I have just come back from an integrator who is fitting out a parts plant. He needs an autonomous mobile robot with two roller conveyor levels, one above the other. It takes carriers from stations on either side of the aisle and hands them over on either side.

**Loads**
- 600 kg in all: up to 500 kg on the lower level and up to 100 kg on the upper, both at once.
- Carriers are 650 mm wide and 520 mm long in the direction of transfer. Totes of 600 x 400 mm also come, long side across. Lower loads are up to 450 mm high.
- The stations' roller tops are at 445 and 1,053 mm, within 3 mm. The robot stops 20 to 40 mm from them.
- A transfer may take 15 s, from standing still to being ready to drive.
- Nothing may roll out on the way, even if the lower carrier pushes sideways with 850 N.

**Site**
- Footprint at most 1,150 x 750 mm. It must turn on the spot within a 1,250 mm circle.
- Empty mass at most 400 kg, because of the goods lift.
- Floor joints have steps of 5 mm. Floors are wet-mopped, and carriers drip.
- At least 1 m/s loaded, and an eight-hour shift at about 300 W on average. It charges itself at a dock, which we may define.

**People**
- They share the aisles, so ISO 3691-4 applies. The customer asked about someone lying on the floor, 200 mm high.
- Nothing that moves within reach may press a finger with more than 150 N.

We expect 60 a year. The integrator's next sites will have other station heights, and he doesn't want to pay for a new robot each time. Price matters, but this is a middle-of-the-market machine: he compares us on uptime as well.

## Design

**What 445 mm leaves for the chassis**

The lower station fixes the height of everything beneath it. With 50 mm rollers their undersides are at 395 mm. I put the deck's top at 356, which leaves 39 mm to slide a hatch out. Wheels, motors, battery and most of the electrics must fit below that.

The carrier fixes the length. A 650 mm carrier needs some play, so the lane is 672 mm between guides. Two 16 mm guides and two 123 mm end walls make a body of 950 mm. Both sides stay open for transfer.

For the running gear I plan on 280 kg empty and size for 9 kN loaded, which covers some growth.

**Keeping the drive wheels on the floor**

A steered wheel at one end would sweep too wide for the turning circle, so two drive wheels sit at mid-length with casters at the corners. On a rigid frame, a caster on a 5 mm step could lift a drive wheel. Sprung drive wheels don't work either: traction at full load needs about 4.2 kN on the tyres, and springs that strong would lift an empty robot of 2.7 kN off its casters.

So each drive wheel shares a rocker with the rear caster on its side, and its load grows with the payload. The pivot is 130 mm behind the wheel and 230 mm ahead of the caster's swivel. With the weight central and caster trail ignored, the pivots carry 360/490 of it and the drive wheels 230/360 of that: 4.2 kN. At a 5 mm step the pull acts at the pivots, 105 mm up, so the front casters press with 2.6 kN and the drive wheels with only 3.7. The step takes 1.5 kN, a friction of 0.41. A pivot midway would need 0.8, too much on a wet floor. The rocker swings 4.4 degrees each way, 10 mm at the wheel.

A 160 mm wheel that starts against the step has a lever of √(80² − 75²) = 28 mm. At 2.1 kN that is 59 N m, and a friction of 28 / 75 = 0.37. A 3.2 N m servo motor through a 20:1 hub reducer at 90% gives 58 N m continuously and 144 at peak, so the step is a short overload. At 3,000 rpm the wheel runs at 1.26 m/s, and I limit it to 1.2. The reducer's bearings take 6 kN radially.

The rocker arm is 15 mm plate on a 25 mm pin in two lined bushes. The casters are bought, for 450 kg each. On a twisted floor one front caster may see about 390 kg in braking, an estimate still to be tested.

**Rollers that drive, and rollers that catch**

At a rolling factor of 0.05, 500 kg asks 500 × 9.81 × 0.05 × 0.025 = 6.1 N m. One motor roller gives 3 N m. Driving the bed from one motor by round belts fails twice: the torque is short, and a loaded roller needs 49 N at its surface, where I allow a 5 mm belt 20 N. So the three middle rollers below have motors, and one is enough above. Below, belts only spin the idlers up before the load arrives; above, they also help to drive it.

The end rollers are idlers on purpose. A carrier from a low station bridges and lands on one with its full 4.9 kN. Spread over its 650 mm, that is 411 N m in the 50 x 2 stainless tube, or 118 MPa where 304 yields at about 210, and 2.45 kN on each bearing, against 4.75 static. The groove head's press fit adds stress where the tube is bored to a 1.5 mm wall, so that joint has still to be worked out. From a station 3 mm high a motor roller may see 3.1 kN of its 3.5, also to be tested.

Each end roller's axis is 75 mm inside the body's side. With a 40 mm gap, the station's last roller may lie 85 mm behind its edge before a 400 mm tote tips into the gap.

**Holding 850 N**

Roller brakes alone aren't enough. Three braked rollers carry 2.9 kN of the load, so they would need a friction of 0.29 on a wet carrier. I add a boom at each end of each bed, outside the end rollers, which folds into the front wall. It is 425 mm long and leaves 290 mm of the lane open, less than a tote's 400 mm side. The lower booms fold up and the upper ones down, side by side, so their inner faces are 586 and 556 mm apart.

A carrier that yaws can push at the boom's very tip. The outermost screw hole then sees 850 × 407 = 346 N m on 41 x 12 mm of section: 350 MPa, where aluminium 7075-T6 yields at about 500. Steel would weigh 2.8 times as much and ask 2.5 N m just to lift, where aluminium asks 0.9. Under the same push the shaft's 25 mm journal is at 235 MPa, and its S355, turned from 50 mm bar, yields at 335.

A worm gear motor turns the boom through a clutch that slips at 1.8 N m. With the boom's own 0.9 as it comes down that is 2.7 N m, or 102 N on a finger at the wall face, 26.5 mm from the pivot. The slots have soft edges and 25 mm of room at both ends.

**Sixty a year, and never quite the same**

Laser and press brake need no tooling, so most made parts are flat or simply bent. The frame is mostly 8 and 10 mm S235, welded, with threads cut straight into the plate. Covers are mostly 1.5 to 3 mm DC01, powder coated. The pivot bores are reamed after welding, in line.

Each wall is a welded frame of 40 mm square tube, bolted and pinned to the deck. Two ties join the walls under the upper bed. Another station height changes cutting files and tube drilling in the walls, while combs, guides, rollers and chassis stay. I pay for moulds only where the shape never changes: the ABS corner covers and the tyres.

**Power, leads and service**

A 48 V, 60 Ah battery holds 2.88 kWh, 9.6 hours at 300 W. It slides out at the rear on runners. Fuses and drives lie on a front tray, and control units on one above the battery, each under its own gasketed hatch. Housings over the front casters' wells keep splashes off the power tray. Motor leads are clipped to a bulkhead and arch from there to the moving rockers. Harnesses enter each wall through a grommet in a 40 mm hole. The front stop button lies in a pan 22 mm deep, as the rear one does: straight on the rim it would stand 11 mm ahead of the bumper, and a flat obstacle would hit it first.

We weld and coat the frame, then fit casters, rockers and electrics, then shell, deck and walls. Rollers drop into notched combs and come out the same way once the front guide and the motor rollers' own fixings are off. Booms follow, and the battery goes in last.

**Check against the brief**

The lower scanners and the upper booms' latches asked for below aren't in the model that follows yet, and both hold up its release.

- Payload: met by calculation for drive torque, roller torque and the idlers' bearings, but not yet for their press joints. Casters, motor rollers, rockers and wall frames are to be tested.
- Stations and loads: met, with roller tops at 445 and 1,053 mm, a 672 mm lane and 535 mm under the ties. The 20 to 40 mm gap works if the station's last roller is set as above. At that limit a 400 mm tote coasts 50 mm on the upper bed with only the belts to drive it, which is to be tested.
- Transfer: about 12 s. Booms take 1.9 s each way, the run-in 1.2 s at 0.3 m/s, the creep to the far sensor 5.4 s, and backing a 400 mm tote to the middle 1.4 s. Met on paper.
- 850 N: boom and shaft hold a single push below yield. Fatigue at the boom's screw holes has to be worked out. Posts and welds are to be tested.
- Footprint: met, 990 x 655 mm over bumpers and corner covers. Turning circle 1,080 mm, met.
- Mass: 280 kg planned. It could reach 320, and both are under 400.
- Speed: 1.2 m/s, met. Shift: it takes 2.4 of 2.88 kWh, met on paper with a new battery, if the new chassis asked for below still has room for 60 Ah. Aged to 80% it holds 2.3, and must top up at the dock during the shift.
- Charging: two copper contacts in front. The dock itself isn't designed yet, and docking is to be tested.
- 5 mm steps: torque and swing suffice; grip on a wet floor, in braking too, is to be tested. So are drips and mopping.
- Finger force: 102 N calculated for the booms, to be tested. Missed for a carrier in transfer: three motor rollers can push it with 9 / 0.025 = 360 N, and briefly with twice that, so the stations need guarding. The manual must make that a condition, and this stays open until the integrator says whether he will guard them. The aisle side stays open, so the safety controller powers the rollers only while the scanners see nobody within reach there. How far out they must look depends on how fast the rollers stop, which is to be tested. Someone lying there stays unseen until the scanners come down.
- Person lying down: missed. I put the scanners in the open gap between shell and deck, where they see past the body, but their plane is at about 260 mm. Below it the bumpers are the only safety sensors, and they cover 364 mm of each end. ISO 3691-4 therefore isn't met without lower sensing. The scanners and their gap must come down to a plane under 200 mm that still clears the drive wheels, which rise to 170. The frame's ends, battery and charging block reach into that gap and must make way, so this takes a new chassis and shell, and the height has to be worked out.
- Other station heights: met upward, by new wall pieces, though tipping must then be checked again. Much below 445 mm the hatches no longer slide out, so that is missed. How low are his next stations? A hatch with its gasket needs 11 of the 39 mm to pass over the deck's screws, so new wall pieces serve down to about 420 mm; lower takes a new chassis. Price: not costed. Uptime: not shown; wear lives and repair times are still to be estimated.

One more weak spot is mine. An upper boom gives way on its clutch if someone leans on its tip; its switch then halts the wheels. One braked roller alone then holds the upper load, so for the upper bed the demand that nothing may roll out is missed. Each upper boom needs a latch that carries it while shut, and an actuator to free it. Their load and their room in the front wall have to be worked out.

design.py (build123d, millimetres) builds the pieces and their assembly, and ends with product, the parts list, where each made piece names the folder of its shop programs. Its other words: bodies: what moves as one, the first standing still; joins: how the copies of a body hold; joints: a tree, each at 0 in the pose drawn; stops: copies that meet at the end of a range; couples: gears, screws, belts and cables; rolls: how it runs on the floor; cables: drawn only; order: each copy with the way it comes from, and how far; show: about six seconds of the product at work; along: threaded on before the wire is fixed; carries: the load of its use; yearly: how many are made in a year; spec: the ratings, loads, sizes and flows of such a product; drives: what moves each axis; tools: tool points with their payload. Part 1 of 4:

FILE: design.py
"""Autonomous mobile robot with two roller conveyor levels, 600 kg. The front is at -x, its left side at -y."""

import math

from build123d import *


# ---- Body ----
HALF_L, HALF_W, CORNER_R = 475, 325, 100
CORNER_X, CORNER_Y = HALF_L - CORNER_R, HALF_W - CORNER_R
SEAM = 42  # panels and rim strips end this far before each corner
SEAM_X, SEAM_Y = CORNER_X - SEAM, CORNER_Y - SEAM
SHEET_T, RIM_T, BRACKET_T, STIFF_T, PLATE_T, THICK_T = 1.5, 2, 3, 4, 8, 10
GAP = 0.8  # between neighbouring covers
CLEAR = {3: 3.4, 4: 4.5, 5: 5.5, 6: 6.6, 8: 9, 10: 11}  # clearance holes, ISO 273
CLINCH_HOLE = 5.4  # M4
PITCH = {3: 0.5, 4: 0.7, 5: 0.8, 6: 1, 8: 1.25, 10: 1.5}

# ---- Chassis frame ----
BASE_Z = 37
FLOOR_Z = BASE_Z + PLATE_T
WEB_Y, END_X, BULKHEAD_X = 184, 442, 64  # inner faces
WEB_OUT, END_OUT = WEB_Y + PLATE_T, END_X + PLATE_T
WEB_FOOT_X, ARCH_Z, SWING_Z = 272, 146, 140
WEB_WINDOW, WEB_WINDOW_AT = (260, 90), (220, 280)
FLOOR_WINDOW = (300, 150)  # under the battery, to air it
SERVICE_WINDOW, SERVICE_WINDOW_AT = (160, 120), (-170, 124)  # to the fuses and drives, behind each side panel
SERVICE_COVER, SERVICE_SCREWS = (176, 148), (60, 67)
SPLASH_BOX, SPLASH_X = (174, 52, 80), -354  # wheel housing over a front caster's well: long, deep, high
BULKHEAD_TOP, BULKHEAD_WINDOW, BULKHEAD_WINDOW_Z = 290, (290, 85), 160
SHELF_TOP, SHELF_L, SHELF_W, LUG_W, PILLAR_TAB = 212, 200, 76, 64, (40, 66)
SHELF_Z = SHELF_TOP - THICK_T
FRAME_TOP, STRIP_X, STRIP_IN, STRIP_OUT, STRIP_CORNER = 350, 385, 137, 230, 16
STRIP_Z, STRIP_WAIST = FRAME_TOP - THICK_T, (320, 204)  # the strip is wide only under the walls
MOTOR_BAY, WHEEL_BAY, CASTER_BAY_R, BASE_TIP = (60, 40), 96, 84, 26
PAD_L, PAD_W, GUSSET = 90, 120, (78, 80)
WIRE_HOLE, WIRE_Y, WIRE_Z, WIRE_NOTCH = 12, 165, 155, 20  # way of the bumper leads
MOTOR_LEAD, ENCODER_LEAD, CLIP_Z = 14, 6, 225
CLIP_Y, CLIP_REACH = {MOTOR_LEAD: 75, ENCODER_LEAD: 60}, {MOTOR_LEAD: 14, ENCODER_LEAD: 11.5}  # each lead from the middle, and its clip's screw from the lead

# ---- Running gear ----
WHEEL_D, WHEEL_W, TRACK = 160, 50, 540
AXLE_Z = WHEEL_D / 2
RING_OD, RING_ID, RING_PCD, RING_SCREWS, RING_SINK = 144, 100, 118, 8, (11, 6.5)
RING_CHAMFER, TYRE_CHAMFER = 1, 3
ROCKER_Y, ARM_T, ARM_TOP, ARM_FOOT, ARM_BELLY, ARM_MOUTH = 220, 15, 165, 30, 62, 76
ARM_KNEE, ARM_TAIL_TOP, ARM_WINDOW, ARM_WINDOWS = (215, 285), 135, 40, [(190, 115), (245, 129)]
PIVOT_X, PIVOT_Z, PIVOT_D, FORK_W, ROCKER_SWING = 130, 105, 25, 56, 4.4  # near the drive wheels, which so carry half the weight
LUG_Y = WEB_OUT + FORK_W
BUSH_OD, BUSH_L, BUSH_FLANGE, BUSH_WALL = 28, 21.5, 35, 1.5
BOSS_D, BOSS_L = 44, FORK_W - 2 * BUSH_WALL - 0.8
PIN_D, PIN_L, PIN_CHAMFER, PIN_SLOT = PIVOT_D - 0.04, 84, 1, (4.3, 4)  # slot: wide, deep
PIN_SLOT_AT = LUG_Y + THICK_T - WEB_Y
KEEPER, KEEPER_T, KEEPER_HOLES = (60, 24), 4, 40
KEEPER_Z = PIVOT_Z + PIVOT_D / 2 - PIN_SLOT[1] + KEEPER[1] / 2
BUFFER_D, BUFFER_H, BUFFER_STUD, BUFFER_SPAN = 30, 30, 20, 160
CASTER_X, CASTER_H, CASTER_D, CASTER_TRAIL = 360, 105, 75, 30
CASTER_PLATE, CASTER_HOLES, CASTER_TYRE, CASTER_TWIN = (85, 115, 6), (60, 90), 28, 48
PAD_TOP = CASTER_H + THICK_T
# Drive unit, measured outward from the rocker arm's outer face
DRIVE_Y = ROCKER_Y + ARM_T / 2
RATIO, PILOT_D, PILOT_L, FLANGE_D, FLANGE_T, FLANGE_FLAT = 20, 110, 20, 156, 10, 54
FLANGE_R, FLANGE_ANGLES = 68, (-25, 32.5, 90, 147.5, 205)
FLANGE_HOLES = [(FLANGE_R * math.cos(math.radians(a)), FLANGE_R * math.sin(math.radians(a))) for a in FLANGE_ANGLES]
RING_AT = TRACK / 2 - WHEEL_W / 2 - DRIVE_Y
HUB_BEARING, HUB_BEARINGS_AT, HUB_END = (70, 90, 10), (14, 46), 59
MOTOR_SQUARE, MOTOR_HOLES, MOTOR_PILOT, MOTOR_SHAFT = 91, 69.6, 73, 14  # NEMA 34 face
MOTOR_FLANGE, STATOR_L, BRAKE_L, ENCODER_L = 10, 105, 34, 22
MOTOR_PLUG_AT, ENCODER_PLUG_AT = 85, 150  # behind the motor's face

# ---- Shell ----
SHELL_TOP, BAND_Z, SKIRT_TOP = 215, 197, 82
EDGE_R, EDGE_H, EDGE_W = 12, 20, 20  # the shell's rounded top edge, its flanges' depth, and the width of its corner pieces
EDGE_Z = SHELL_TOP - EDGE_H
SKIRT_Z = BASE_Z - SHEET_T
PANEL_Z = BASE_Z + 2
SKIRT_FLANGE, SKIRT_SCREW_Y, SKIRT_SCREWS = 23, 313, (-290, -130, 130, 290)
PANEL_SCREW, TAB = (315, 182), (24, 22)
COVER_T, COVER_LAP, COVER_FOOT, COVER_SCREW = 2.5, 12, (16, 38, 20, 0.3), (-34, 88)  # foot: tip, root, reach, draft a side
COVER_Z = BASE_Z - COVER_T
NECK_X, NECK_Y, NECK_R, NECK_CUT, NECK_H = 400, 258, 35, 43, 80
OPENING = (2 * STRIP_X + 5, 2 * STRIP_OUT + 5)  # the shell and the soffit pass over the frame's top
PILLAR_X, PILLAR_Y = 180, 242
SCANNER_AT, SCANNER_Z, SCANNER_D, SCANNER_SHOULDER, SCANNER_HOOD_D, SCANNER_TOP = (412, 265), 171, 72, 228, 50, 290
SCANNER_SOCKET, SCANNER_SOCKET_Z, SCANNER_HOLES = (62, 6, 36), (182, 220), 40  # socket: behind the axis, from, to beside it
SCANNER_BRACKET, BRACKET_SCREWS, BRACKET_SCREW_Z = (76, 108, 31), 44, 152
ANTENNA_Y, ANTENNA, SMA_D, SMA_L, SMA_HOLE = 285, (12, 62), 6.35, 11, 6.5  # behind the two plastic corners that have no scanner
CHARGE_Z, CHARGE_WINDOW, CHARGE_SCREW_Y, CHARGE_NOTCH = 155, (180, 74), 68, 16
CONTACT, CONTACT_GAP, CONTACT_R, CONTACT_HOLES, CONTACT_HOLE_DEEP = (174, 32, 12), 3, 2, 40, 9.5
CONTACT_OFF = (CONTACT[1] + CONTACT_GAP) / 2
LUG_T, LUG_W_RING, LUG_REACH, LUG_L, LUG_TURNS = 1.5, 11, 14, 26, (0, 30)  # ring terminals
INSULATOR, INSULATOR_T, END_WINDOW = (178, 72), 8, (110, 66)  # the block comes out forward through the charging window
DOORWAY, DOOR_W, DOOR_Z, DOOR_LAP, DOOR_SCREWS = (312, 154), 356, 131, (2, 22), (168, 50)  # battery door; lap: below the doorway, over the top
VENT, VENT_PITCH, VENTS = (60, 5), (75, 12), (3, 6)
BUMPER_L, BUMPER_H, BUMPER_DEEP, BUMPER_SCREWS = 364, 24, 20, (-120, 0, 120)
BUMPER_Z, BUMPER_TAP = BASE_Z + PLATE_T / 2, 12
RAIL_H, RAIL_DEEP, RAIL_FLOOR, RAIL_WALL, RAIL_MOUTH, LEAD_HOLE = 20, 8, 3, 1.5, 12, 7  # bumper rail

# ---- Deck ----
RIM_Z, RIM_TOP, DECK_T = 293, 348.5, 6
SOFFIT_Z, DECK_TOP = SHELL_TOP + NECK_H, FRAME_TOP + DECK_T
BUTTON_HOLE, BUTTON_Y, BUTTON_Z = 22.3, 130, 324
PAN_WINDOW, PAN_DEEP, PAN_Z, SERVICE_Y = (70, 45), 22, 321, 65  # the rim's stop buttons and isolator lie back, so that the bumper touches first
DOCK_D, DOCK_Z = 12, 322
NOTCH, RECESS, BEZEL_T, LENS, LENS_Z = (144, 112, 22), 10, 2, (84, 10), 12  # notch: wide below, wide above, high
BEZEL_SCREW, CAMERA, CAMERA_SCREWS = (22, 57), (25, 90, 25), 45
DECK_SCREW_Y, DECK_SCREWS, DOWEL_X, DOWEL_D = 148, (-250, 0, 250), 125, 8
HATCH_X, HATCHWAY, HATCH, HATCH_SCREWS = 200, (240, 250), (272, 274), (128, 80)  # one over each tray
GASKET_T, GASKET_GAP = 3, 2  # free and squeezed
HARNESS_X, HARNESS_HOLE = 425, 40

# ---- Walls: x from the inner face outward, z from the deck ----
WALL_X, WALL_TOP = 352, 1130
WALL_H, WALL_T = WALL_TOP - DECK_TOP, HALF_L - WALL_X
CENTRE_W, COVER_EDGE, RETURN_Y = 160, 56, 307.5
RETURN_NOTCH, RETURN_NOTCH_Z = (10, 66), 304  # passes the heads of the booms' screws
STUD_Y, STUD_ROWS, STUD_L, STUD_HOLE = 68, (-340, 0, 340), 10, 6.5
SKIN_SCREW_Y, SKIN_ROWS = 314.5, (-367, -123, 123, 367)
RAIL_OUT = SHEET_T + STIFF_T
POST, POST_WALL, POST_Y, POST_H = 40, 2, 187.5, 744
POST_X = RAIL_OUT + POST / 2
FOOT_L, FOOT_W, FOOT_BOLT_IN, FOOT_BOLT_OUT, POST_GUSSET = 94, 105, 18, 78, (46, 80)
FOOT_BOLT_Y, FOOT_DOWEL_X = POST_Y - DECK_SCREW_Y, 52
RAIL_END, FRONT_RAIL_END, FRONT_END, RAIL_BELOW, RAIL_ABOVE, RAIL_FLANGE = 295, 260, 275, 54, 84, (110, 28)  # in front, rail, comb and guide end short of the booms
BRACE_W, BRACE_H, BRACE_Z = 400, 140, 380
GUIDE_L, GUIDE_H, GUIDE_T, GUIDE_Z, GUIDE_FLARE = 624, 34, 16, 47, (16, 5)
GUIDE_SCREW_FRONT, GUIDE_SCREW_REAR, GUIDE_HOLE_DEEP, GUIDE_SINK = (50, 245), (110, 225), 13, (11, 7)
EYE_Y, EYE, EYE_SCREWS = 268, (32, 12), 28
TIE_Y, TIE_Z, TIE_D, TIE_HOLE_DEEP = 50, -38, 20, 26  # under the upper bed
TOP_BUTTON, TOWER_AT, TOWER_D, TOWER_H, TOWER_STEM = (31, 280), (33, 250), 50, 128, (16, 22)

# ---- Roller beds ----
LEVELS, ROLLER_PITCH, ROLLERS = (420, 1028), 125, 5
ROLLER_Y = [(k - ROLLERS // 2) * ROLLER_PITCH for k in range(ROLLERS)]
DRIVEN = ((1, 2, 3), (2,))  # the motor rollers of each bed; idlers take the load as it comes in
ROLLER_D, TUBE_WALL, TUBE_END, HEAD_FROM = 50, 2, 331, 227  # the grooves are turned in a head, not rolled into the tube
SEAT_D, SEAT_L, PRESS = 47, 51, 0.08  # bored into both ends of the tube
GROOVES, GROOVE_D, GROOVE_R, BELT_D = (247, 279), 39, 3, 5
HEAD_L, HEAD_SPIGOT, HEAD_BORE, LEAD_IN = TUBE_END - HEAD_FROM, 50, 30, 1
HOUSING_FLANGE, HOUSING_SPIGOT, HOUSING_SEAT, HOUSING_BORE = 7, 18, 23, 34
BEARING_OD, BEARING_W, INNER_RING_D = 40, 12, 24
BEARING_SEAT = BEARING_OD - 0.02  # N7; the tube's press fit closes it further, so the bearings have clearance C4
BEARING_X = TUBE_END - HOUSING_SPIGOT + HOUSING_SEAT - BEARING_W  # inner face
END_PLAY, PIN_PLAY = 3, 0.4  # of a roller as it drops between its combs, and of each bearing to its pin on the axle
SET_PLAY, AXLE_SCREW_L = 0.3, 10  # a set screw in the front rail then leaves this at each end, so that a load doesn't shunt in braking
ROLLER_X = END_PLAY / 2 - SET_PLAY
AXLE_AF, AXLE_L, CROSS_PIN = 14, 2 * WALL_X - END_PLAY, (3, 20)
CROSS_PINS = [k * (BEARING_X - PIN_PLAY - CROSS_PIN[0] / 2) for k in (-1, 1)]
COMB_X, COMB_Z, COMB_SCREWS, COMB_SCREW_Z = WALL_X - PLATE_T, (-26, 12), (-228, -45, 45, 228), -14
COMB_NOTCH, COMB_MOUTH = AXLE_AF + 0.3, (21, 5)
AXLE_SLOT, AXLE_SLOT_Z = 24, (-10, 28)  # through the rear skin and rail, over each roller's end
AXLE_PLATE, AXLE_PLATE_HOLES, AXLE_PLATE_HEX = (72, 26), (36, 52), AXLE_AF + 0.2
ROLLER_SOCKET, ROLLER_PLUG = (8, 8), (10, 25)  # M8 x 1, in a motor roller's rear axle end

# ---- Load stops: a boom at each end of each bed, which folds into the front wall ----
BOOM_L, BOOM_ROOT, BOOM_TIP, BOOM_T, BOOM_SWING = 425, 48, 20, 12, 90
BOOM_X, BOOM_Z = 26.5, 26  # the pivot, in the wall and over the roller axes
BOOM_Y, BOOM_PLAY, BOOM_FLOAT = (293, 278), 2.5, 0.2  # inner faces, lower and upper: folded, the two lie side by side
FINGER_GAP, SLOT_PAD, SLOT_PAD_RAIL = 25, (322, 762, 5), (12, 490, 995)  # left at both ends of a slot; pad: outer edge, high, thick; its rail: wide, from, to
BOOM_PILOT, BOOM_PCD, BOOM_SCREWS, SPACER_L = 16, 36, 6, BOOM_Y[0] - BOOM_Y[1]
BOOM_LUG, BOOM_BUSH_L, POST_HOLE = (84, 2 * (BOOM_X - RAIL_OUT)), 11.5, 29
LUG_IN, LUG_OUT = POST_Y - POST / 2 - THICK_T, POST_Y + POST / 2 + THICK_T
FLAG_HUB, FLAG_L, FLAG_W, FLAG_T, FLAG_SQUARE, FLAG_PIN, FLAG_PIN_L = 40, 60, 16, 12, 17, 6, 35
FLAG_Y, FLAG_OPEN = LUG_IN - BUSH_WALL - BOOM_FLOAT - FLAG_T / 2, 135
STOP_R, STOP_HEAD = 34, 13  # open, the flag meets a pillar of the gear plate; shut, the head of an M8 screw
GEAR_POST_D, GEAR_POST_L, GEAR_POST_PITCH, GEAR_PLATE = 12, 50, 20, (106, 64)
GEAR_Y = LUG_IN - GEAR_POST_L - STIFF_T  # the gear motor's face
GEARBOX, GEARBOX_END, GEAR_HOLES, GEAR_BOSS, GEAR_CAN = (58, 40, 33), 18, [(x, y) for x in (-35, 13) for y in (-15, 15)], 13, (31.5, 52)
GEAR_SHAFT, GEAR_SHAFT_L, GEAR_FLAT, GEAR_TAG = 8, 15, (3, 12), (8, 10.4)  # flat: from the axis, long; tag: long, from the axis
CLUTCH_NM, CLUTCH_D, CLUTCH_L, CLUTCH_Y, CLUTCH_SCREW_AT, CLUTCH_SCREW_L = 1.8, 32, 30, GEAR_Y + STIFF_T + 1, (5, 25), 8
STUB_D, STUB_L, STUB_FLAT, STUB_IN = 10, 14, 4, 11.5  # the shaft's end in the clutch
SQUARE_AF, SQUARE_D, SQUARE_L = FLAG_SQUARE - 0.1, 23, 17.5  # longer than the flag is thick, to take up the weldment's scatter
SHAFT_FROM, SHAFT_D, SHAFT_FIT, SHAFT_CHAMFER = CLUTCH_Y + CLUTCH_L - STUB_IN, 30, 0.04, 0.5
FLAG_PIN_AT, JOURNAL_L, SEAT_AT, SHAFT_L = (y - SHAFT_FROM for y in (FLAG_Y, LUG_OUT + BUSH_WALL + BOOM_FLOAT, BOOM_Y[1], BOOM_Y[0] + BOOM_T))
SWITCH_D, SWITCH_L, SWITCH_GAP, SWITCH_R, SWITCH_SLOT = 8, 50, 1, 52, (16.4, 8.4)
SWITCH_AHEAD = 7.5  # degrees beyond the flag's middle, so that its edge trips the switch 1.4 degrees before the stop
SWITCH_ANGLES = (FLAG_OPEN + SWITCH_AHEAD, FLAG_OPEN - BOOM_SWING - SWITCH_AHEAD)


def polar(r, angle):
    return (r * math.cos(math.radians(angle)), r * math.sin(math.radians(angle)))


def flag_stop(d, angle, side):
    """Where a round stop touches that side of the flag."""
    return polar(STOP_R, angle + side * math.degrees(math.asin((FLAG_W + d) / 2 / STOP_R)))


OPEN_STOP, SHUT_STOP = flag_stop(GEAR_POST_D, FLAG_OPEN, 1), flag_stop(STOP_HEAD, FLAG_OPEN - BOOM_SWING, -1)
GEAR_POSTS = [OPEN_STOP, (OPEN_STOP[0], OPEN_STOP[1] - GEAR_POST_PITCH)]
SWITCH_HOLES = [polar(SWITCH_R, a) for a in SWITCH_ANGLES]
BOOM_HOLES = [polar(BOOM_PCD / 2, 360 * k / BOOM_SCREWS) for k in range(BOOM_SCREWS)]

# ---- Electrics ----
BATTERY, BATTERY_FLANGE, BATTERY_SCREW_Y, BATTERY_SCREW_Z = (376, 270, 148), 308, 146, (75, 185)
BATTERY_X, BATTERY_Z, BATTERY_PLAY, BATTERY_LEAD = END_OUT - BATTERY[0] / 2, FLOOR_Z + THICK_T, 1, 8
JAMB_Y, HOLD_DOWN_Z = BATTERY[1] / 2 + BATTERY_PLAY, BATTERY_Z + BATTERY[2] + BATTERY_PLAY
BAY_FROM = BULKHEAD_X + PLATE_T
BATTERY_RAIL, RUNNER, SILL_X = (END_X - BAY_FROM, 32), (390, 20), HALF_L - 3
CATCH, CATCH_Y, CATCH_Z, CATCH_HOLES, CATCH_TONGUE, BATTERY_TRAVEL = (14, 60), 148, 130, 40, (18, 12), 244
GRIP_W, GRIP_BAR, GRIP_CLEAR, GRIP_POCKET = 114, 12, 50, 80
PEG_D, PEG_L, PEG_TAPER, PEG_Y, PEG_Z = 12, 24, 8, 100, 80
SOCKET, SOCKET_Z, SOCKET_SCREWS, SOCKET_NOSE, NOSE_L = (80, 30, 28), 180, (45, 35), (60, 16), 14
POWER_TRAY, CONTROL_TRAY, TRAY_T, TRAY_X, TRAY_SCREW_Y = (264, 262), (264, 272), 5, 208, 128  # power lies on the floor in front, control over the battery
POWER_TRAY_SCREWS = [(x, j * y) for x, y in ((-300, 118), (-100, 45.5)) for j in (-1, 1)]
CONTROL_TRAY_SCREWS = [(x, j * TRAY_SCREW_Y) for x in (88, 328) for j in (-1, 1)]
POWER_Z, CONTROL_Z = FLOOR_Z + TRAY_T, HOLD_DOWN_Z + PLATE_T + TRAY_T
EAR, EAR_T, PLUG, POWER_PLUG = 12, 3.5, (14, 10, 14), (26, 34)
TERMINAL_D, TERMINAL_H, TERMINAL_DEEP = 14, 6, 10  # tapped M6
POWER_LUG_T, POWER_LUG_D, POWER_LUG_L = 2, 9, 22
BOOT_WALL, BOOT_H, BOOT_SLEEVE, BOOT_GRIP, BOOT_LIFT = 1.5, 16, 30, 0.8, 0.5


def rows(xs, ys, names):
    """Named plugs or terminals, row by row."""
    return dict(zip(names.split(", "), [(x, y) for y in ys for x in xs]))


# Each unit: its case, its plugs on top, and its places with their turns; every ear's screw but the inertial sensor's lies under a gap between rollers
UNITS = {
    "Servo drive": ((120, 76, 36), rows((-8, 14), (-22, 22), "stop, speed, CAN in, CAN out") | {"encoder": (46, 25)}, [(-158, -92, 0), (-158, 92, 0)]),
    "Fuse block": ((176, 76, 30), rows((0, 24, 48, 72), (22,), "precharge, charged, logic, rollers"), [(-294, 0, 90)]),
    "Contactor": ((50, 50, 46), {"coil": (0, 13)}, [(-155, 0, 90), (-103, 0, 90), (-207, 0, 90)]),
    "Precharge resistor": ((50, 20, 16), rows((-17, 0, 17), (0,), "in, coil, out"), [(-243, 62, 90)]),
    "Converter": ((54, 90, 30), rows((14,), (20, -20), "out, enable") | {"in": (-14, 0)}, [(199, 0, 90), (293, 0, 90)]),
    "Computer": ((130, 96, 50), rows((-54, 54), (-33, -11, 11, 33), "camera, left dock, inertia, right dock, network, CAN, supply, bus"), [(240, -88, 0)]),
    "Safety controller": ((130, 90, 50), rows((-52.5, -31.5, -10.5, 10.5, 31.5, 52.5), (-33, -11, 11, 33),
                                              "contactor 1, contactor 2, contactor 3, precharge, left stop, right stop, left speed, right speed, booms, supply, network, rollers, "
                                              "sounder, front scanner, front bumper, rear scanner, rear bumper, brakes, button 1, start, button 2, button 3, button 4"), [(240, 88, 0)]),
    "Router": ((80, 70, 28), rows((-28, 28), (-25.5, -8.5, 8.5, 25.5), "supply, safety, computer, service, front scanner, rear scanner, rear antenna, front antenna"), [(114, 0, 90)]),
    "Distribution block": ((60, 66, 30), rows((-22, 22), (-24, -8, 8, 24), "upper card, lower card, boom motors, computer, boom logic, board, router, safety")
                           | rows((0,), (-16, 16), "conveyor, logic"), [(119, -88, 0)]),
    "Inertial sensor": ((40, 36, 18), {"data": (0, 0)}, [(128, 117, 0)]),
    "Sounder": ((60, 44, 25), {"in": (-21, 0)}, [(119, 76, 0)]),
}
POWER_UNITS, CONTROL_UNITS = list(UNITS)[:4], list(UNITS)[4:]
# Screw terminals of the 48 V path, each with the way that its lug points
TERMINALS = {
    "Servo drive": {name: (*p, 0) for name, p in rows((-46,), (-18, 18), "plus, minus").items()},
    "Fuse block": {name: (*p, math.copysign(90, p[1])) for name, p in rows(range(-72, 73, 24), (-12, 12), "left plus, left minus, charge plus, fused, switched, right plus, right minus, "
                                                                           "battery plus, battery minus, charge minus").items()},
    "Contactor": {name: (*p, -90) for name, p in rows((-13, 13), (-5,), "in, out").items()},
}
MOTOR_SOCKET = (44, 0)  # on the servo drive
CARD, CARD_PLUGS = (160, 56, 24), rows((-60, -30, 0, 30, 60), (-12,), "in, roller 2, roller 3, roller 4, signal")
BOOM_BOX, BOOM_BOX_PITCH = (180, 90, 24), (25, 30)
BOARD, BOARD_T, BOARD_R, BOARD_HOLES, BOARD_HOLE, BOARD_RISE = (150, 110), 1.6, 3, (70, 100), 3.2, 10
BOARD_PLUGS = {"supply": (-66, -27), "bus": (66, -27), "lower left eye": (-52, -42), "lower right eye": (52, -42), "upper left eye": (-52, 42), "upper right eye": (52, 42),
               "lower card": (-20, -42), "stops": (20, -42), "upper card": (-20, 42), "tower": (20, 42)}

# ---- Patterns that several pieces share ----
SIDES = (-1, 1)  # left, right
LOW = (Align.CENTER, Align.CENTER, Align.MIN)
HIGH = (Align.CENTER, Align.CENTER, Align.MAX)


def quad(x, y):
    return [(i * x, j * y) for i in SIDES for j in SIDES]


def pair(x, y):
    """A point and its twin half a turn round."""
    return [(-x, -y), (x, y)]


COVER_HOLES = [COVER_SCREW, COVER_SCREW[::-1]]
COVER_SCREWS = [p for x, y in COVER_HOLES for p in quad(CORNER_X + x, CORNER_Y + y)]
CLIP_SCREWS = {d: [(j * (y + CLIP_REACH[d]), CLIP_Z) for j in SIDES] for d, y in CLIP_Y.items()}
PILLARS = quad(PILLAR_X, PILLAR_Y)
WALL_DOWELS = quad(WALL_X + FOOT_DOWEL_X, POST_Y + FOOT_BOLT_Y)
BOARD_POSTS = [(i * BOARD_HOLES[0], j * BOARD_HOLES[1] / 2) for i in (-1, 0, 1) for j in SIDES]


def ear_holes(case):
    return pair(case[0] / 2 + EAR / 2, 0)


def unit_places(name):
    return [Location((x, y, POWER_Z if name in POWER_UNITS else CONTROL_Z), turn) for x, y, turn in UNITS[name][2]]


def unit_screws(names):
    return [tuple((place * Pos(*ear)).position)[:2] for name in names for place in unit_places(name) for ear in ear_holes(UNITS[name][0])]


def holes(d, places):
    """Round holes in the sketch at hand. A hole of a thread's own diameter is tapped."""
    with Locations(*places):
        Circle(d / 2, mode=Mode.SUBTRACT)


def plan(inset):
    """The robot's plan outline, drawn in by inset."""
    RectangleRounded(2 * (HALF_L - inset), 2 * (HALF_W - inset), CORNER_R - inset)


def cut_box(x0, x1, y0, y1):
    with Locations(((x0 + x1) / 2, (y0 + y1) / 2)):
        Rectangle(abs(x1 - x0), abs(y1 - y0), mode=Mode.SUBTRACT)


def bent(outside, t, radii):
    """Section of bent sheet: its outer face, turning left at each corner, and the inner radii."""
    points = [Vector(p) for p in outside]
    normals = [Vector(0, 0, 1).cross(b - a).normalized() for a, b in zip(points, points[1:])]
    mitres = [normals[0], *((a + b) / (1 + a.dot(b)) for a, b in zip(normals, normals[1:])), normals[-1]]
    inside = [p + m * t for p, m in zip(points, mitres)]
    with BuildSketch() as section:
        Polygon(*points, *inside[::-1], align=None)
        for outer, inner, r in zip(points[1:], inside[1:], radii):
            fillet(section.vertices().sort_by_distance(outer)[0], r + t)
            fillet(section.vertices().sort_by_distance(inner)[0], r)
    return section.sketch


def frame_opening():
    with BuildSketch() as opening:
        Rectangle(*OPENING)
        chamfer(opening.vertices(), STRIP_CORNER)
    return opening.sketch


# ---- Chassis frame: a weldment of laser-cut plate ----
def make_base_plate():
    with BuildPart() as plate:
        with BuildSketch():
            plan(SHEET_T)
            holes(2 * CASTER_BAY_R, quad(CASTER_X, ROCKER_Y))
            for j in SIDES:  # each rocker comes up through the floor with its motor; its wheel comes off sideways
                cut_box(BASE_TIP - CORNER_X, -HALF_L, j * (CORNER_Y - BASE_TIP), j * HALF_W)
                cut_box(-MOTOR_BAY[0], MOTOR_BAY[0], j * MOTOR_BAY[1], j * WEB_OUT)
                cut_box(-WHEEL_BAY, WHEEL_BAY, j * WEB_OUT, j * HALF_W)
                cut_box(0, CASTER_X, j * WEB_OUT, j * LUG_Y)
            with Locations((BATTERY_X, 0)):
                RectangleRounded(*FLOOR_WINDOW, 20, mode=Mode.SUBTRACT)
            with Locations(*pair(HALF_L, WIRE_Y)):
                SlotOverall(2 * WIRE_NOTCH, WIRE_HOLE + 4, mode=Mode.SUBTRACT)
            holes(4, COVER_SCREWS + [(x, j * SKIRT_SCREW_Y) for x in SKIRT_SCREWS for j in SIDES])
            holes(6, POWER_TRAY_SCREWS)
        extrude(amount=PLATE_T)
        for i in SIDES:  # M4 in both ends for the bumper rails
            with BuildSketch(Plane.YZ.offset(i * (HALF_L - SHEET_T))):
                with Locations(*[(y, PLATE_T / 2) for y in BUMPER_SCREWS]):
                    Circle(2)
            extrude(amount=-i * BUMPER_TAP, mode=Mode.SUBTRACT)
    return plate.part


def make_web():
    """A long side of the frame, arched over the motor and stepped over the casters."""
    with BuildPart() as web:
        with BuildSketch(Plane.XZ):
            Polygon((-WEB_FOOT_X, FLOOR_Z), (WEB_FOOT_X, FLOOR_Z), (WEB_FOOT_X, PAD_TOP), (WEB_FOOT_X + SWING_Z - PAD_TOP, SWING_Z), (END_OUT, SWING_Z), (END_OUT, SHELF_TOP),
                    (STRIP_X, SHELF_TOP), (STRIP_X, STRIP_Z), (-STRIP_X, STRIP_Z), (-STRIP_X, SHELF_TOP), (-END_OUT, SHELF_TOP), (-END_OUT, PAD_TOP), (-WEB_FOOT_X, PAD_TOP), align=None)
            with Locations((0, FLOOR_Z)):
                RectangleRounded(2 * MOTOR_BAY[0], 2 * (ARCH_Z - FLOOR_Z), 12, mode=Mode.SUBTRACT)
            with Locations(*[(i * WEB_WINDOW_AT[0], WEB_WINDOW_AT[1]) for i in SIDES]):
                RectangleRounded(*WEB_WINDOW, 20, mode=Mode.SUBTRACT)
            with Locations(SERVICE_WINDOW_AT):
                RectangleRounded(*SERVICE_WINDOW, 20, mode=Mode.SUBTRACT)
                holes(4, quad(*SERVICE_SCREWS))
            holes(PIVOT_D, [(PIVOT_X, PIVOT_Z)])
            holes(6, [(i * SCANNER_AT[0] + k * BRACKET_SCREWS / 2, BRACKET_SCREW_Z) for i, k in quad(1, 1)])
        extrude(amount=PLATE_T / 2, both=True)
    return web.part


def make_service_cover():
    """Keeps what the wheels throw up from the power tray; the fuses are seen through it."""
    with BuildPart() as cover:
        with BuildSketch():
            RectangleRounded(*SERVICE_COVER, 12)
            holes(CLEAR[4], quad(*SERVICE_SCREWS))
        extrude(amount=RIM_T)
    return cover.part


def make_wheel_housing():
    """Shuts a front caster's well off from the power tray; it is welded all round, and at its corners. The origin is on the web, at the floor."""
    (length, deep, high), bend, seam = SPLASH_BOX, 2 * RIM_T, 0.5
    half = length / 2
    with BuildPart() as housing:
        extrude(bent([(-half, 0), (-half, -deep), (half, -deep), (half, 0)], RIM_T, [RIM_T] * 2), high - bend)
        extrude(Plane.YZ * bent([(0, high), (-deep, high), (-deep, 0)], RIM_T, [RIM_T]), half - bend, both=True)
        with BuildSketch(Plane.XZ):  # the roof laps over both ends
            with Locations((0, high)):
                Rectangle(length, RIM_T, align=(Align.CENTER, Align.MAX))
            with Locations(*pair(half - RIM_T / 2, 0)):
                Rectangle(RIM_T, high - RIM_T - seam, align=(Align.CENTER, Align.MIN))
        extrude(amount=deep - bend)
    return housing.part


def make_bulkhead():
    """The front one carries the clips of the motor leads; the rear one the battery's pegs and socket."""
    with BuildPart() as bulkhead:
        with BuildSketch(Plane.YZ):
            Rectangle(2 * WEB_Y, BULKHEAD_TOP - FLOOR_Z, align=(Align.CENTER, Align.MIN))
            with Locations((0, BULKHEAD_WINDOW_Z - FLOOR_Z)):
                RectangleRounded(*BULKHEAD_WINDOW, 20, mode=Mode.SUBTRACT)
            holes(PEG_D + 1, [(j * PEG_Y, PEG_Z - FLOOR_Z) for j in SIDES])
            holes(4, [(j * SOCKET_SCREWS[0], SOCKET_Z + SOCKET_SCREWS[1] - FLOOR_Z) for j in SIDES])
            holes(5, [(y, z - FLOOR_Z) for screws in CLIP_SCREWS.values() for y, z in screws])
        extrude(amount=PLATE_T)
    return bulkhead.part


def make_end_plate():
    """Closes the frame in front; its window passes the charging leads."""
    with BuildPart() as plate:
        with BuildSketch(Plane.YZ):
            Rectangle(2 * WEB_Y, SHELF_TOP - FLOOR_Z, align=(Align.CENTER, Align.MIN))
            with Locations((0, CHARGE_Z - FLOOR_Z)):
                RectangleRounded(*END_WINDOW, 8, mode=Mode.SUBTRACT)
            holes(5, [(j * CHARGE_SCREW_Y, CHARGE_Z - FLOOR_Z) for j in SIDES])
            holes(WIRE_HOLE, [(WIRE_Y, WIRE_Z - FLOOR_Z)])
        extrude(amount=PLATE_T)
    return plate.part


def make_jamb():
    """Stands beside the battery's way out at the rear, and takes its flange."""
    with BuildPart() as jamb:
        with BuildSketch(Plane.YZ):
            with Locations((JAMB_Y, 0)):
                Rectangle(WEB_Y - JAMB_Y, SHELF_TOP - FLOOR_Z, align=(Align.MIN, Align.MIN))
            holes(6, [(BATTERY_SCREW_Y, z - FLOOR_Z) for z in BATTERY_SCREW_Z] + [(CATCH_Y, CATCH_Z + k * CATCH_HOLES / 2 - FLOOR_Z) for k in SIDES])
            holes(WIRE_HOLE, [(WIRE_Y, WIRE_Z - FLOOR_Z)])
        extrude(amount=PLATE_T / 2, both=True)
    return jamb.part


def make_battery_runner():
    """The battery slides on it; its end is the sill that keeps the battery off the rear bumper."""
    with BuildPart() as runner:
        with BuildSketch():
            SlotOverall(*RUNNER)
        extrude(amount=THICK_T)
    return runner.part


def make_battery_guide():
    """Leads the battery's side from the jamb to the bulkhead."""
    with BuildPart() as cheek:
        with BuildSketch(Plane.XZ):
            Rectangle(*BATTERY_RAIL, align=(Align.MIN, Align.MIN))
        extrude(amount=STIFF_T / 2, both=True)
    return cheek.part


def make_battery_rail():
    """Keeps the drawn battery from tipping, and carries the control tray."""
    with BuildPart() as rail:
        with BuildSketch():
            Rectangle(*BATTERY_RAIL, align=(Align.MIN, Align.CENTER))
            holes(6, [(x - BAY_FROM, 0) for x, y in CONTROL_TRAY_SCREWS if y > 0])
        extrude(amount=PLATE_T)
    return rail.part


def make_battery_catch():
    """Its tongue runs in a groove in the battery's side, and stops it where its top grip is out."""
    with BuildPart() as catch:
        with BuildSketch():
            RectangleRounded(*CATCH, 3)
            Rectangle(*CATCH_TONGUE, align=(Align.MAX, Align.CENTER))
            holes(CLEAR[6], pair(0, CATCH_HOLES / 2))
        extrude(amount=STIFF_T)
    return catch.part


def make_top_strip():
    """Carries the deck. The origin lies on its line of bolts."""
    with BuildPart() as strip:
        with BuildSketch() as outline:
            with Locations((0, STRIP_IN - DECK_SCREW_Y)):
                Rectangle(2 * STRIP_X, STRIP_OUT - STRIP_IN, align=(Align.CENTER, Align.MIN))
            chamfer(outline.vertices().group_by(Axis.Y)[-1], STRIP_CORNER)
            with Locations((0, STRIP_OUT - DECK_SCREW_Y)):
                SlotOverall(2 * STRIP_WAIST[0], 2 * (STRIP_OUT - STRIP_WAIST[1]), mode=Mode.SUBTRACT)
            holes(10, [(x, 0) for x in DECK_SCREWS] + pair(WALL_X + FOOT_BOLT_IN, 0))
            holes(DOWEL_D, [(DOWEL_X, 0)])
        extrude(amount=THICK_T)
    return strip.part


def make_shelf():
    """Stands out from the web; carries the rocker's buffers and lug, and a shell pillar in its rear hole."""
    with BuildPart() as shelf:
        with BuildSketch() as outline:
            Rectangle(SHELF_L, SHELF_W, align=(Align.CENTER, Align.MIN))
            fillet(outline.vertices().group_by(Axis.Y)[-1], 10)
            holes(8, [(k * BUFFER_SPAN / 2, ROCKER_Y - WEB_OUT) for k in SIDES])
            holes(6, [(k * (PILLAR_X - PIVOT_X), PILLAR_Y - WEB_OUT) for k in SIDES])
        extrude(amount=THICK_T)
    return shelf.part


def make_pillar_tab():
    """Stands out from the web, and carries a front shell pillar."""
    with BuildPart() as tab:
        with BuildSketch() as outline:
            Rectangle(*PILLAR_TAB, align=(Align.CENTER, Align.MIN))
            fillet(outline.vertices().group_by(Axis.Y)[-1], 10)
            holes(6, [(0, PILLAR_Y - WEB_OUT)])
        extrude(amount=THICK_T)
    return tab.part


def make_pivot_lug():
    with BuildPart() as lug:
        with BuildSketch(Plane.XZ):
            with Locations((0, FLOOR_Z - PIVOT_Z)):
                Rectangle(LUG_W, SHELF_Z - FLOOR_Z, align=(Align.CENTER, Align.MIN))
            holes(PIVOT_D, [(0, 0)])
            holes(6, [(k * KEEPER_HOLES / 2, KEEPER_Z - PIVOT_Z) for k in SIDES])
        extrude(amount=-THICK_T)
    return lug.part


def make_caster_pad():
    with BuildPart() as pad:
        with BuildSketch():
            RectangleRounded(PAD_L, PAD_W, 8)
            holes(8, quad(CASTER_HOLES[0] / 2, CASTER_HOLES[1] / 2))
        extrude(amount=THICK_T)
    return pad.part


def gusset(length, height, land=10):
    with BuildPart() as rib:
        with BuildSketch(Plane.XZ):
            Polygon((0, 0), (length, 0), (length, land), (land, height), (0, height), align=None)
        extrude(amount=PLATE_T / 2, both=True)
    return rib.part


def make_caster_gusset():
    return gusset(*GUSSET)


# ---- Rockers and wheels ----
def make_rocker_arm():
    """Joins the drive wheel to the rear caster."""
    tail = CASTER_X + PAD_L / 2 - 8
    with BuildPart() as arm:
        with BuildSketch(Plane.XZ):
            Circle(ARM_TOP - AXLE_Z)
            with Locations((0, -AXLE_Z)):
                Polygon((0, ARM_BELLY), (ARM_KNEE[0], ARM_BELLY), (ARM_KNEE[1], PAD_TOP), (tail, PAD_TOP), (tail, ARM_TAIL_TOP), (ARM_KNEE[1], ARM_TOP), (0, ARM_TOP), align=None)
                holes(ARM_WINDOW, ARM_WINDOWS)
                holes(BOSS_D + 0.4, [(PIVOT_X, PIVOT_Z)])
            cut_box(-FLANGE_D, FLANGE_D, -WHEEL_D, ARM_FOOT - AXLE_Z)
            cut_box(-ARM_MOUTH / 2, ARM_MOUTH / 2, -WHEEL_D, 0)
            holes(PILOT_D, [(0, 0)])
            holes(CLEAR[8], FLANGE_HOLES)
        extrude(amount=ARM_T / 2, both=True)
    return arm.part


def make_rocker_boss():
    with BuildPart() as boss:
        Cylinder(BOSS_D / 2, BOSS_L)
        Hole(BUSH_OD / 2)
        chamfer(boss.edges().filter_by(GeomType.CIRCLE), PIN_CHAMFER)
    return boss.part


def make_pivot_pin():
    with BuildPart() as pin:
        Cylinder(PIN_D / 2, PIN_L, align=LOW)
        chamfer(pin.edges().filter_by(GeomType.CIRCLE), PIN_CHAMFER)
        with Locations((0, PIVOT_D / 2, PIN_SLOT_AT - 0.15)):  # the keeper stands in this slot
            Box(PIVOT_D, 2 * PIN_SLOT[1], PIN_SLOT[0], align=LOW, mode=Mode.SUBTRACT)
    return pin.part


def make_keeper():
    with BuildPart() as keeper:
        with BuildSketch():
            RectangleRounded(*KEEPER, 3)
            holes(CLEAR[6], pair(KEEPER_HOLES / 2, 0))
        extrude(amount=KEEPER_T)
    return keeper.part


def make_wheel_ring():
    with BuildPart() as ring:
        Cylinder(RING_OD / 2, WHEEL_W, align=LOW)
        Hole(RING_ID / 2)
        chamfer(ring.edges().filter_by(GeomType.CIRCLE).filter_by(lambda e: e.radius < RING_PCD / 2), RING_CHAMFER)
        with Locations((0, 0, WHEEL_W)), PolarLocations(RING_PCD / 2, RING_SCREWS):
            CounterBoreHole(CLEAR[6] / 2, RING_SINK[0] / 2, RING_SINK[1])
    return ring.part


def make_tyre():
    with BuildPart() as tyre:
        Cylinder(WHEEL_D / 2, WHEEL_W)
        chamfer(tyre.edges().filter_by(GeomType.CIRCLE), TYRE_CHAMFER)
        Hole(RING_OD / 2)
    return tyre.part


# ---- Carriers of the electrics ----
def make_scanner_bracket():
    """Carries a scanner or an antenna. The origin is on the web's outer face, level with the scanner's underside."""
    wide, reach, high = SCANNER_BRACKET
    with BuildPart() as bracket:
        extrude(Plane.YZ * bent([(reach, 0), (0, 0), (0, -high)], STIFF_T, [STIFF_T]), wide / 2, both=True)
        with BuildSketch():
            with Locations((0, SCANNER_AT[1] - WEB_OUT)), GridLocations(SCANNER_HOLES, 0, 2, 1):
                Circle(CLEAR[5] / 2)
            with Locations((0, ANTENNA_Y - WEB_OUT)):
                Circle(SMA_HOLE / 2)
        extrude(amount=-STIFF_T, mode=Mode.SUBTRACT)
        with BuildSketch(Plane.XZ):
            with Locations((0, BRACKET_SCREW_Z - SCANNER_Z)), GridLocations(BRACKET_SCREWS, 0, 2, 1):
                Circle(CLEAR[6] / 2)
        extrude(amount=-STIFF_T, mode=Mode.SUBTRACT)
        chamfer(bracket.edges().filter_by(Axis.Z).group_by(Axis.Y)[-1], 16)
    return bracket.part


def tray(size, names, middle, screws):
    with BuildPart() as plate:
        with BuildSketch():
            RectangleRounded(*size, 6)
            holes(CLEAR[6], [(x - middle, y) for x, y in screws])
            holes(4, [(x - middle, y) for x, y in unit_screws(names)])
        extrude(amount=TRAY_T)
    return plate.part


def make_power_tray():
    """Lies flat on the base plate and leads the drives' heat into it."""
    return tray(POWER_TRAY, POWER_UNITS, -TRAY_X, POWER_TRAY_SCREWS)


def make_control_tray():
    return tray(CONTROL_TRAY, CONTROL_UNITS, TRAY_X, CONTROL_TRAY_SCREWS)


def make_io_board():
    with BuildPart() as board:
        with BuildSketch():
            RectangleRounded(*BOARD, BOARD_R)
            holes(BOARD_HOLE, BOARD_POSTS)
        extrude(amount=BOARD_T)
    return board.part


# ---- Charging block ----
CONTACT_SCREWS = [(k * CONTACT_HOLES, j * CONTACT_OFF) for j in SIDES for k in SIDES]


def make_charge_insulator():
    """Its two slots let the ring terminals lie straight on the copper."""
    with BuildPart() as plate:
        with BuildSketch():
            RectangleRounded(*INSULATOR, 6)
            holes(CLEAR[5], CONTACT_SCREWS + pair(CHARGE_SCREW_Y, 0))
            with Locations(*[Location((0, j * CONTACT_OFF), -turn) for j, turn in zip(SIDES, LUG_TURNS)]), Locations((LUG_REACH / 2, 0)):
                SlotCenterToCenter(LUG_REACH, LUG_W_RING + 2, mode=Mode.SUBTRACT)
        extrude(amount=INSULATOR_T)
    return plate.part


def make_charge_contact():
    """Its back is at z = 0; the notches pass the insulator's screws."""
    with BuildPart() as contact:
        with BuildSketch():
            RectangleRounded(*CONTACT[:2], CONTACT_R)
            holes(CHARGE_NOTCH, [(k * CHARGE_SCREW_Y, -CONTACT_OFF) for k in SIDES])
        extrude(amount=CONTACT[2])
        with GridLocations(CONTACT_HOLES, 0, 3, 1):
            Cylinder(2.5, CONTACT_HOLE_DEEP, align=LOW, mode=Mode.SUBTRACT)
    return contact.part


# ---- Chassis shell ----
END_LINE = [(SEAM_X, -HALF_W), (HALF_L, -HALF_W), (HALF_L, HALF_W), (SEAM_X, HALF_W)]


def scanner_room():
    """The rear scanner and its socket, seen from above."""
    reach, near, far = SCANNER_SOCKET
    with BuildSketch() as room, Locations(SCANNER_AT):
        Circle(SCANNER_D / 2 + 2)
        with Locations((0, near - 2)):
            Rectangle(reach + 2, far - near + 4, align=(Align.MAX, Align.MIN))
    return room.sketch


def make_shell_top():
    """Its straight edges are bent down; the rear flange is parted for the battery."""
    def flange(half):
        return Pos(0, BRACKET_T) * bent([(half, -EDGE_H), (half, 0), (half - EDGE_H, 0)], BRACKET_T, [EDGE_R - BRACKET_T])

    with BuildPart() as top:
        with BuildSketch():
            Rectangle(2 * (HALF_L - EDGE_R), 2 * CORNER_Y)
            Rectangle(2 * CORNER_X, 2 * (HALF_W - EDGE_R))
            plan(EDGE_W)
            add(frame_opening(), mode=Mode.SUBTRACT)
            with PolarLocations(0, 2):
                add(scanner_room(), mode=Mode.SUBTRACT)
            holes(CLEAR[6], PILLARS)
        extrude(amount=BRACKET_T)
        for turn in (0, 180):
            extrude(Rot(0, 0, turn) * (Plane.XZ * flange(HALF_L)), CORNER_Y, both=True)
            extrude(Rot(0, 0, turn) * (Plane.YZ * flange(HALF_W)), CORNER_X, both=True)
        with Locations((HALF_L, 0)):
            Box(2 * EDGE_H, DOORWAY[0], 2 * EDGE_H, mode=Mode.SUBTRACT)
    return top.part


def shell_corner(scanner, rounded):
    """Carries the top's rounded edge round a corner; welded in and ground flush. The origin is the corner's centre."""
    with BuildPart() as corner:
        with BuildSketch(Plane.XZ) as section:
            with Locations((CORNER_R, 0)):
                Rectangle(EDGE_W, EDGE_H, align=(Align.MAX, Align.MIN))
            if rounded:
                fillet(section.vertices().sort_by_distance((CORNER_R, EDGE_H))[0], EDGE_R)
        revolve(axis=Axis.Z, revolution_arc=90)
        if scanner:
            extrude(Pos(-CORNER_X, -CORNER_Y) * scanner_room(), EDGE_H, mode=Mode.SUBTRACT)
    return corner.part


def make_shell_corner(rounded=True):
    return shell_corner(False, rounded)


def make_scanner_corner(rounded=True):
    return shell_corner(True, rounded)


def end_panel(charging):
    """An end of the shell, whose top band runs on round both corners."""
    with BuildPart() as panel:
        extrude(Plane.XY.offset(SKIRT_Z) * bent(END_LINE, SHEET_T, [CORNER_R - SHEET_T] * 2), EDGE_Z - SKIRT_Z)
        with BuildSketch(Plane.YZ):
            with Locations(*[(j * (SEAM_Y + CORNER_R), 0) for j in SIDES]):  # room of the corner covers
                Rectangle(2 * CORNER_R, 2 * (BAND_Z - COVER_LAP))
            with Locations(*[(y, BUMPER_Z) for y in BUMPER_SCREWS]):
                Circle(CLEAR[4] / 2)
            with Locations((WIRE_Y, BUMPER_Z)):
                Circle(LEAD_HOLE / 2)
            with Locations((0, CHARGE_Z if charging else DOOR_Z)):
                RectangleRounded(*(CHARGE_WINDOW if charging else DOORWAY), 3)
                if not charging:  # for the door's clinch nuts
                    with Locations(*quad(*DOOR_SCREWS)):
                        Circle(CLINCH_HOLE / 2)
        extrude(amount=HALF_L, mode=Mode.SUBTRACT)
    return panel.part


def make_front_panel():
    return end_panel(True)


def make_rear_panel():
    return end_panel(False)


def make_battery_door():
    """Its top follows the shell's rounded edge."""
    foot, head = -DOORWAY[1] / 2 - DOOR_LAP[0], SHELL_TOP + SHEET_T - DOOR_Z
    with BuildPart() as door:
        extrude(Plane.XZ * bent([(SHEET_T, foot), (SHEET_T, head), (-DOOR_LAP[1], head)], SHEET_T, [EDGE_R]), DOOR_W / 2, both=True)
        with BuildSketch(Plane.YZ):
            with Locations(*quad(*DOOR_SCREWS)):
                Circle(CLEAR[4] / 2)
            with GridLocations(*VENT_PITCH, *VENTS):
                SlotOverall(*VENT)
        extrude(amount=SHEET_T, mode=Mode.SUBTRACT)
    return door.part

def make_neck():
    """Half of the band in the scanner gap, from one scanner's corner to the other's."""
    half = NECK_CUT / 2
    line = [(half - NECK_X, half - NECK_Y), (NECK_CUT - NECK_X, -NECK_Y), (NECK_X, -NECK_Y), (NECK_X, NECK_Y - NECK_CUT), (NECK_X - half, NECK_Y - half)]
    with BuildPart() as neck:
        extrude(bent(line, SHEET_T, [SHEET_T, NECK_R - SHEET_T, SHEET_T]), NECK_H)
    return neck.part


def make_panel_tab():
    with BuildPart() as tab:
        with BuildSketch(Plane.XZ):
            Rectangle(*TAB, align=(Align.CENTER, Align.MAX))
            holes(4, [(0, PANEL_SCREW[1] - EDGE_Z)])
        extrude(amount=STIFF_T)
    return tab.part


def make_side_panel():
    """Two screws hold its top; the skirt traps its lower edge."""
    with BuildPart() as panel:
        with BuildSketch(Plane.XZ):
            Rectangle(2 * (SEAM_X - GAP), EDGE_Z - GAP - PANEL_Z, align=(Align.CENTER, Align.MIN))
            holes(CLEAR[4], [(i * PANEL_SCREW[0], PANEL_SCREW[1] - PANEL_Z) for i in SIDES])
        extrude(amount=SHEET_T)
    return panel.part


def make_skirt():
    with BuildPart() as skirt:
        extrude(Plane.YZ * bent([(-SKIRT_FLANGE, 0), (0, 0), (0, SKIRT_TOP - SKIRT_Z)], SHEET_T, [SHEET_T]), SEAM_X - GAP, both=True)
        with Locations(*[(x, SKIRT_SCREW_Y - HALF_W - SHEET_T) for x in SKIRT_SCREWS]):
            Hole(CLEAR[4] / 2)
    return skirt.part


def make_corner_cover(drilled=True):
    """Laps over the shell's band, which takes a knock. The origin is the corner's centre, level with the cover's lower edge."""
    out, back, (tip, root, reach, draft) = CORNER_R + COVER_T, GAP - SEAM, COVER_FOOT
    with BuildPart() as cover:
        for y, wide, thick in ((CORNER_R - reach, tip, COVER_T - 2 * draft), (CORNER_R, root, COVER_T)):  # two feet reach under the base plate
            with BuildSketch(Plane.XZ.offset(-y)), Locations((back, COVER_T / 2)):
                Rectangle(wide, thick, align=(Align.MIN, Align.CENTER))
        loft()
        mirror(about=Plane((0, 0, 0), z_dir=(1, -1, 0)))
        extrude(bent([(out, back), (out, out), (back, out)], COVER_T, [CORNER_R]), BAND_Z - COVER_Z)
        outside = max(cover.faces().filter_by(GeomType.CYLINDER), key=lambda face: face.area)
        arcs = outside.edges().filter_by(GeomType.CIRCLE)
        fillet(arcs + cover.edges().filter_by(lambda edge: edge.length < SEAM and max(edge.center().X, edge.center().Y) > out - 0.01), COVER_T - 0.5)
        if drilled:
            with Locations(*COVER_HOLES):
                Hole(CLEAR[4] / 2)
    return cover.part


def make_bumper_rail():
    """Extruded C rail."""
    with BuildPart() as rail:
        with BuildSketch(Plane.XZ):
            Rectangle(RAIL_DEEP, RAIL_H, align=(Align.MIN, Align.CENTER))
            cut_box(RAIL_FLOOR, RAIL_DEEP - RAIL_WALL, RAIL_WALL - RAIL_H / 2, RAIL_H / 2 - RAIL_WALL)
            cut_box(RAIL_FLOOR, RAIL_DEEP, -RAIL_MOUTH / 2, RAIL_MOUTH / 2)
        extrude(amount=BUMPER_L / 2, both=True)
        with BuildSketch(Plane.YZ):
            with Locations(*[(y, 0) for y in BUMPER_SCREWS]):
                Circle(CLEAR[4] / 2)
            with Locations((WIRE_Y, 0)):
                Circle(LEAD_HOLE / 2)
        extrude(amount=RAIL_FLOOR, mode=Mode.SUBTRACT)
    return rail.part


# ---- Deck ----
CAMERA_X = RECESS + BEZEL_T + CAMERA[0] / 2  # behind the rim's face


def make_soffit():
    with BuildPart() as soffit:
        with BuildSketch():
            plan(RIM_T)
            add(frame_opening(), mode=Mode.SUBTRACT)
            cut_box(-HALF_L, RECESS + BEZEL_T + GAP - HALF_L, -NOTCH[0] / 2, NOTCH[0] / 2)
            holes(CLEAR[6], PILLARS)
            holes(3, [(BEZEL_SCREW[0] - HALF_L, j * BEZEL_SCREW[1]) for j in SIDES])
            holes(CLEAR[3], [(CAMERA_X - HALF_L, j * CAMERA_SCREWS / 2) for j in SIDES])
        extrude(amount=BRACKET_T)
    return soffit.part


def notch(inset):
    """The camera's notch in the front rim, drawn in by inset at its top and sides."""
    below, above, high = NOTCH
    lean = (below - above) / 2 / high
    foot = below / 2 - inset * math.hypot(1, lean)
    Polygon((-foot, 0), (foot, 0), (foot - lean * (high - inset), high - inset), (lean * (high - inset) - foot, high - inset), align=None)


def end_rim(camera):
    with BuildPart() as rim:
        extrude(bent(END_LINE, RIM_T, [CORNER_R - RIM_T] * 2), RIM_TOP - RIM_Z)
        with BuildSketch(Plane.YZ.offset(HALF_L)):
            with Locations(*[(y, BUTTON_Z - RIM_Z) for y in ([-BUTTON_Y] if camera else [-SERVICE_Y, SERVICE_Y])]):
                Circle(BUTTON_HOLE / 2)
            with Locations(*[(y, PAN_Z - RIM_Z) for y in ([BUTTON_Y] if camera else [-BUTTON_Y, BUTTON_Y])]):
                RectangleRounded(*PAN_WINDOW, 5)
            if camera:
                notch(0)
        extrude(amount=-RIM_T, mode=Mode.SUBTRACT)
    return rim.part


def make_front_rim():
    return end_rim(True)


def make_rear_rim():
    return end_rim(False)


def make_button_pan():
    """Stands on the soffit behind a window of the front or rear rim."""
    half, floor = PAN_WINDOW[0] / 2 + RIM_T, SOFFIT_Z + BRACKET_T
    with BuildPart() as pan:
        extrude(bent([(0, half), (-PAN_DEEP, half), (-PAN_DEEP, -half), (0, -half)], RIM_T, [RIM_T] * 2), RIM_TOP - floor)
        with BuildSketch(Plane.YZ.offset(-PAN_DEEP)), Locations((0, PAN_Z - floor)):
            Circle(BUTTON_HOLE / 2)
        extrude(amount=RIM_T, mode=Mode.SUBTRACT)
    return pan.part


def make_side_rim():
    with BuildPart() as rim:
        with BuildSketch(Plane.XZ):
            Rectangle(2 * SEAM_X, RIM_TOP - RIM_Z, align=(Align.CENTER, Align.MIN))
            holes(DOCK_D + 0.3, [(0, DOCK_Z - RIM_Z)])
        extrude(amount=RIM_T)
    return rim.part


def make_camera_bezel():
    """Lines the notch. x runs inward from the rim's face, z up from its lower edge."""
    with BuildPart() as bezel:
        with BuildSketch(Plane.YZ):
            notch(GAP)
        extrude(amount=RECESS + BEZEL_T)
        with BuildSketch(Plane.YZ):
            notch(GAP + BEZEL_T)
        extrude(amount=RECESS, mode=Mode.SUBTRACT)
        with BuildSketch(Plane.YZ):
            with Locations((0, LENS_Z)):
                SlotOverall(*LENS)
        extrude(amount=RECESS + BEZEL_T, mode=Mode.SUBTRACT)
        with BuildSketch(Plane.XY.offset(SOFFIT_Z + BRACKET_T - RIM_Z)):  # feet
            feet = [(BEZEL_SCREW[0], j * BEZEL_SCREW[1]) for j in SIDES]
            with Locations(*feet):
                Rectangle(2 * (BEZEL_SCREW[0] - RECESS - BEZEL_T), 14)
            holes(CLEAR[3], feet)
        extrude(amount=BRACKET_T)
    return bezel.part


FOOT_SCREWS = [p for k in SIDES for p in quad(WALL_X + FOOT_BOLT_OUT, POST_Y + k * FOOT_BOLT_Y)]


def make_deck_plate():
    with BuildPart() as deck:
        with BuildSketch():
            plan(SHEET_T)
            holes(CLEAR[10], [(x, j * DECK_SCREW_Y) for x in DECK_SCREWS for j in SIDES] + quad(WALL_X + FOOT_BOLT_IN, DECK_SCREW_Y))
            holes(6, FOOT_SCREWS)
            holes(DOWEL_D + 0.5, pair(DOWEL_X, DECK_SCREW_Y))
            holes(DOWEL_D, WALL_DOWELS)
            holes(HARNESS_HOLE, pair(HARNESS_X, 0))
            with Locations(*pair(HATCH_X, 0)):
                RectangleRounded(*HATCHWAY, 15, mode=Mode.SUBTRACT)
                holes(5, quad(*HATCH_SCREWS))
        extrude(amount=DECK_T)
    return deck.part


def make_hatch():
    """Slides out sideways under the lower rollers."""
    with BuildPart() as hatch:
        with BuildSketch():
            RectangleRounded(*HATCH, 15)
            holes(CLEAR[5], quad(*HATCH_SCREWS))
        extrude(amount=RIM_T)
    return hatch.part


def make_hatch_gasket():
    """Closed-cell foam, stuck under the hatch, whose screws squeeze it by a third."""
    with BuildPart() as gasket:
        with BuildSketch():
            RectangleRounded(*HATCH, 15)
            RectangleRounded(*HATCHWAY, 15, mode=Mode.SUBTRACT)
            holes(CLEAR[5], quad(*HATCH_SCREWS))
        extrude(amount=GASKET_T)
    return gasket.part


# ---- Wall frames ----
POST_HOLES = [(BOOM_X - POST_X, z + BOOM_Z - DECK_TOP - PLATE_T) for z in LEVELS]


def make_post():
    with BuildPart() as post:
        with BuildSketch():
            RectangleRounded(POST, POST, 2 * POST_WALL)
            RectangleRounded(POST - 2 * POST_WALL, POST - 2 * POST_WALL, POST_WALL, mode=Mode.SUBTRACT)
        extrude(amount=POST_H)
    return post.part


def make_front_post():
    """A post that two boom shafts pass through."""
    with BuildPart() as post:
        add(make_post())
        with BuildSketch(Plane.XZ), Locations(*POST_HOLES):
            Circle(POST_HOLE / 2)
        extrude(amount=POST, both=True, mode=Mode.SUBTRACT)
    return post.part


def make_wall_foot():
    """x is the wall's; the one M10 goes through the deck into the frame, and a spring pin sets the width of the beds. Every other foot is turned over."""
    with BuildPart() as foot:
        with BuildSketch():
            with Locations((SHEET_T + FOOT_L / 2, 0)):
                RectangleRounded(FOOT_L, FOOT_W, 5)
            holes(CLEAR[10], [(FOOT_BOLT_IN, -FOOT_BOLT_Y)])
            holes(CLEAR[6], [(FOOT_BOLT_OUT, k * FOOT_BOLT_Y) for k in SIDES])
            holes(DOWEL_D, [(FOOT_DOWEL_X, FOOT_BOLT_Y)])
        extrude(amount=PLATE_T / 2, both=True)
    return foot.part


def make_post_gusset():
    return gusset(*POST_GUSSET)
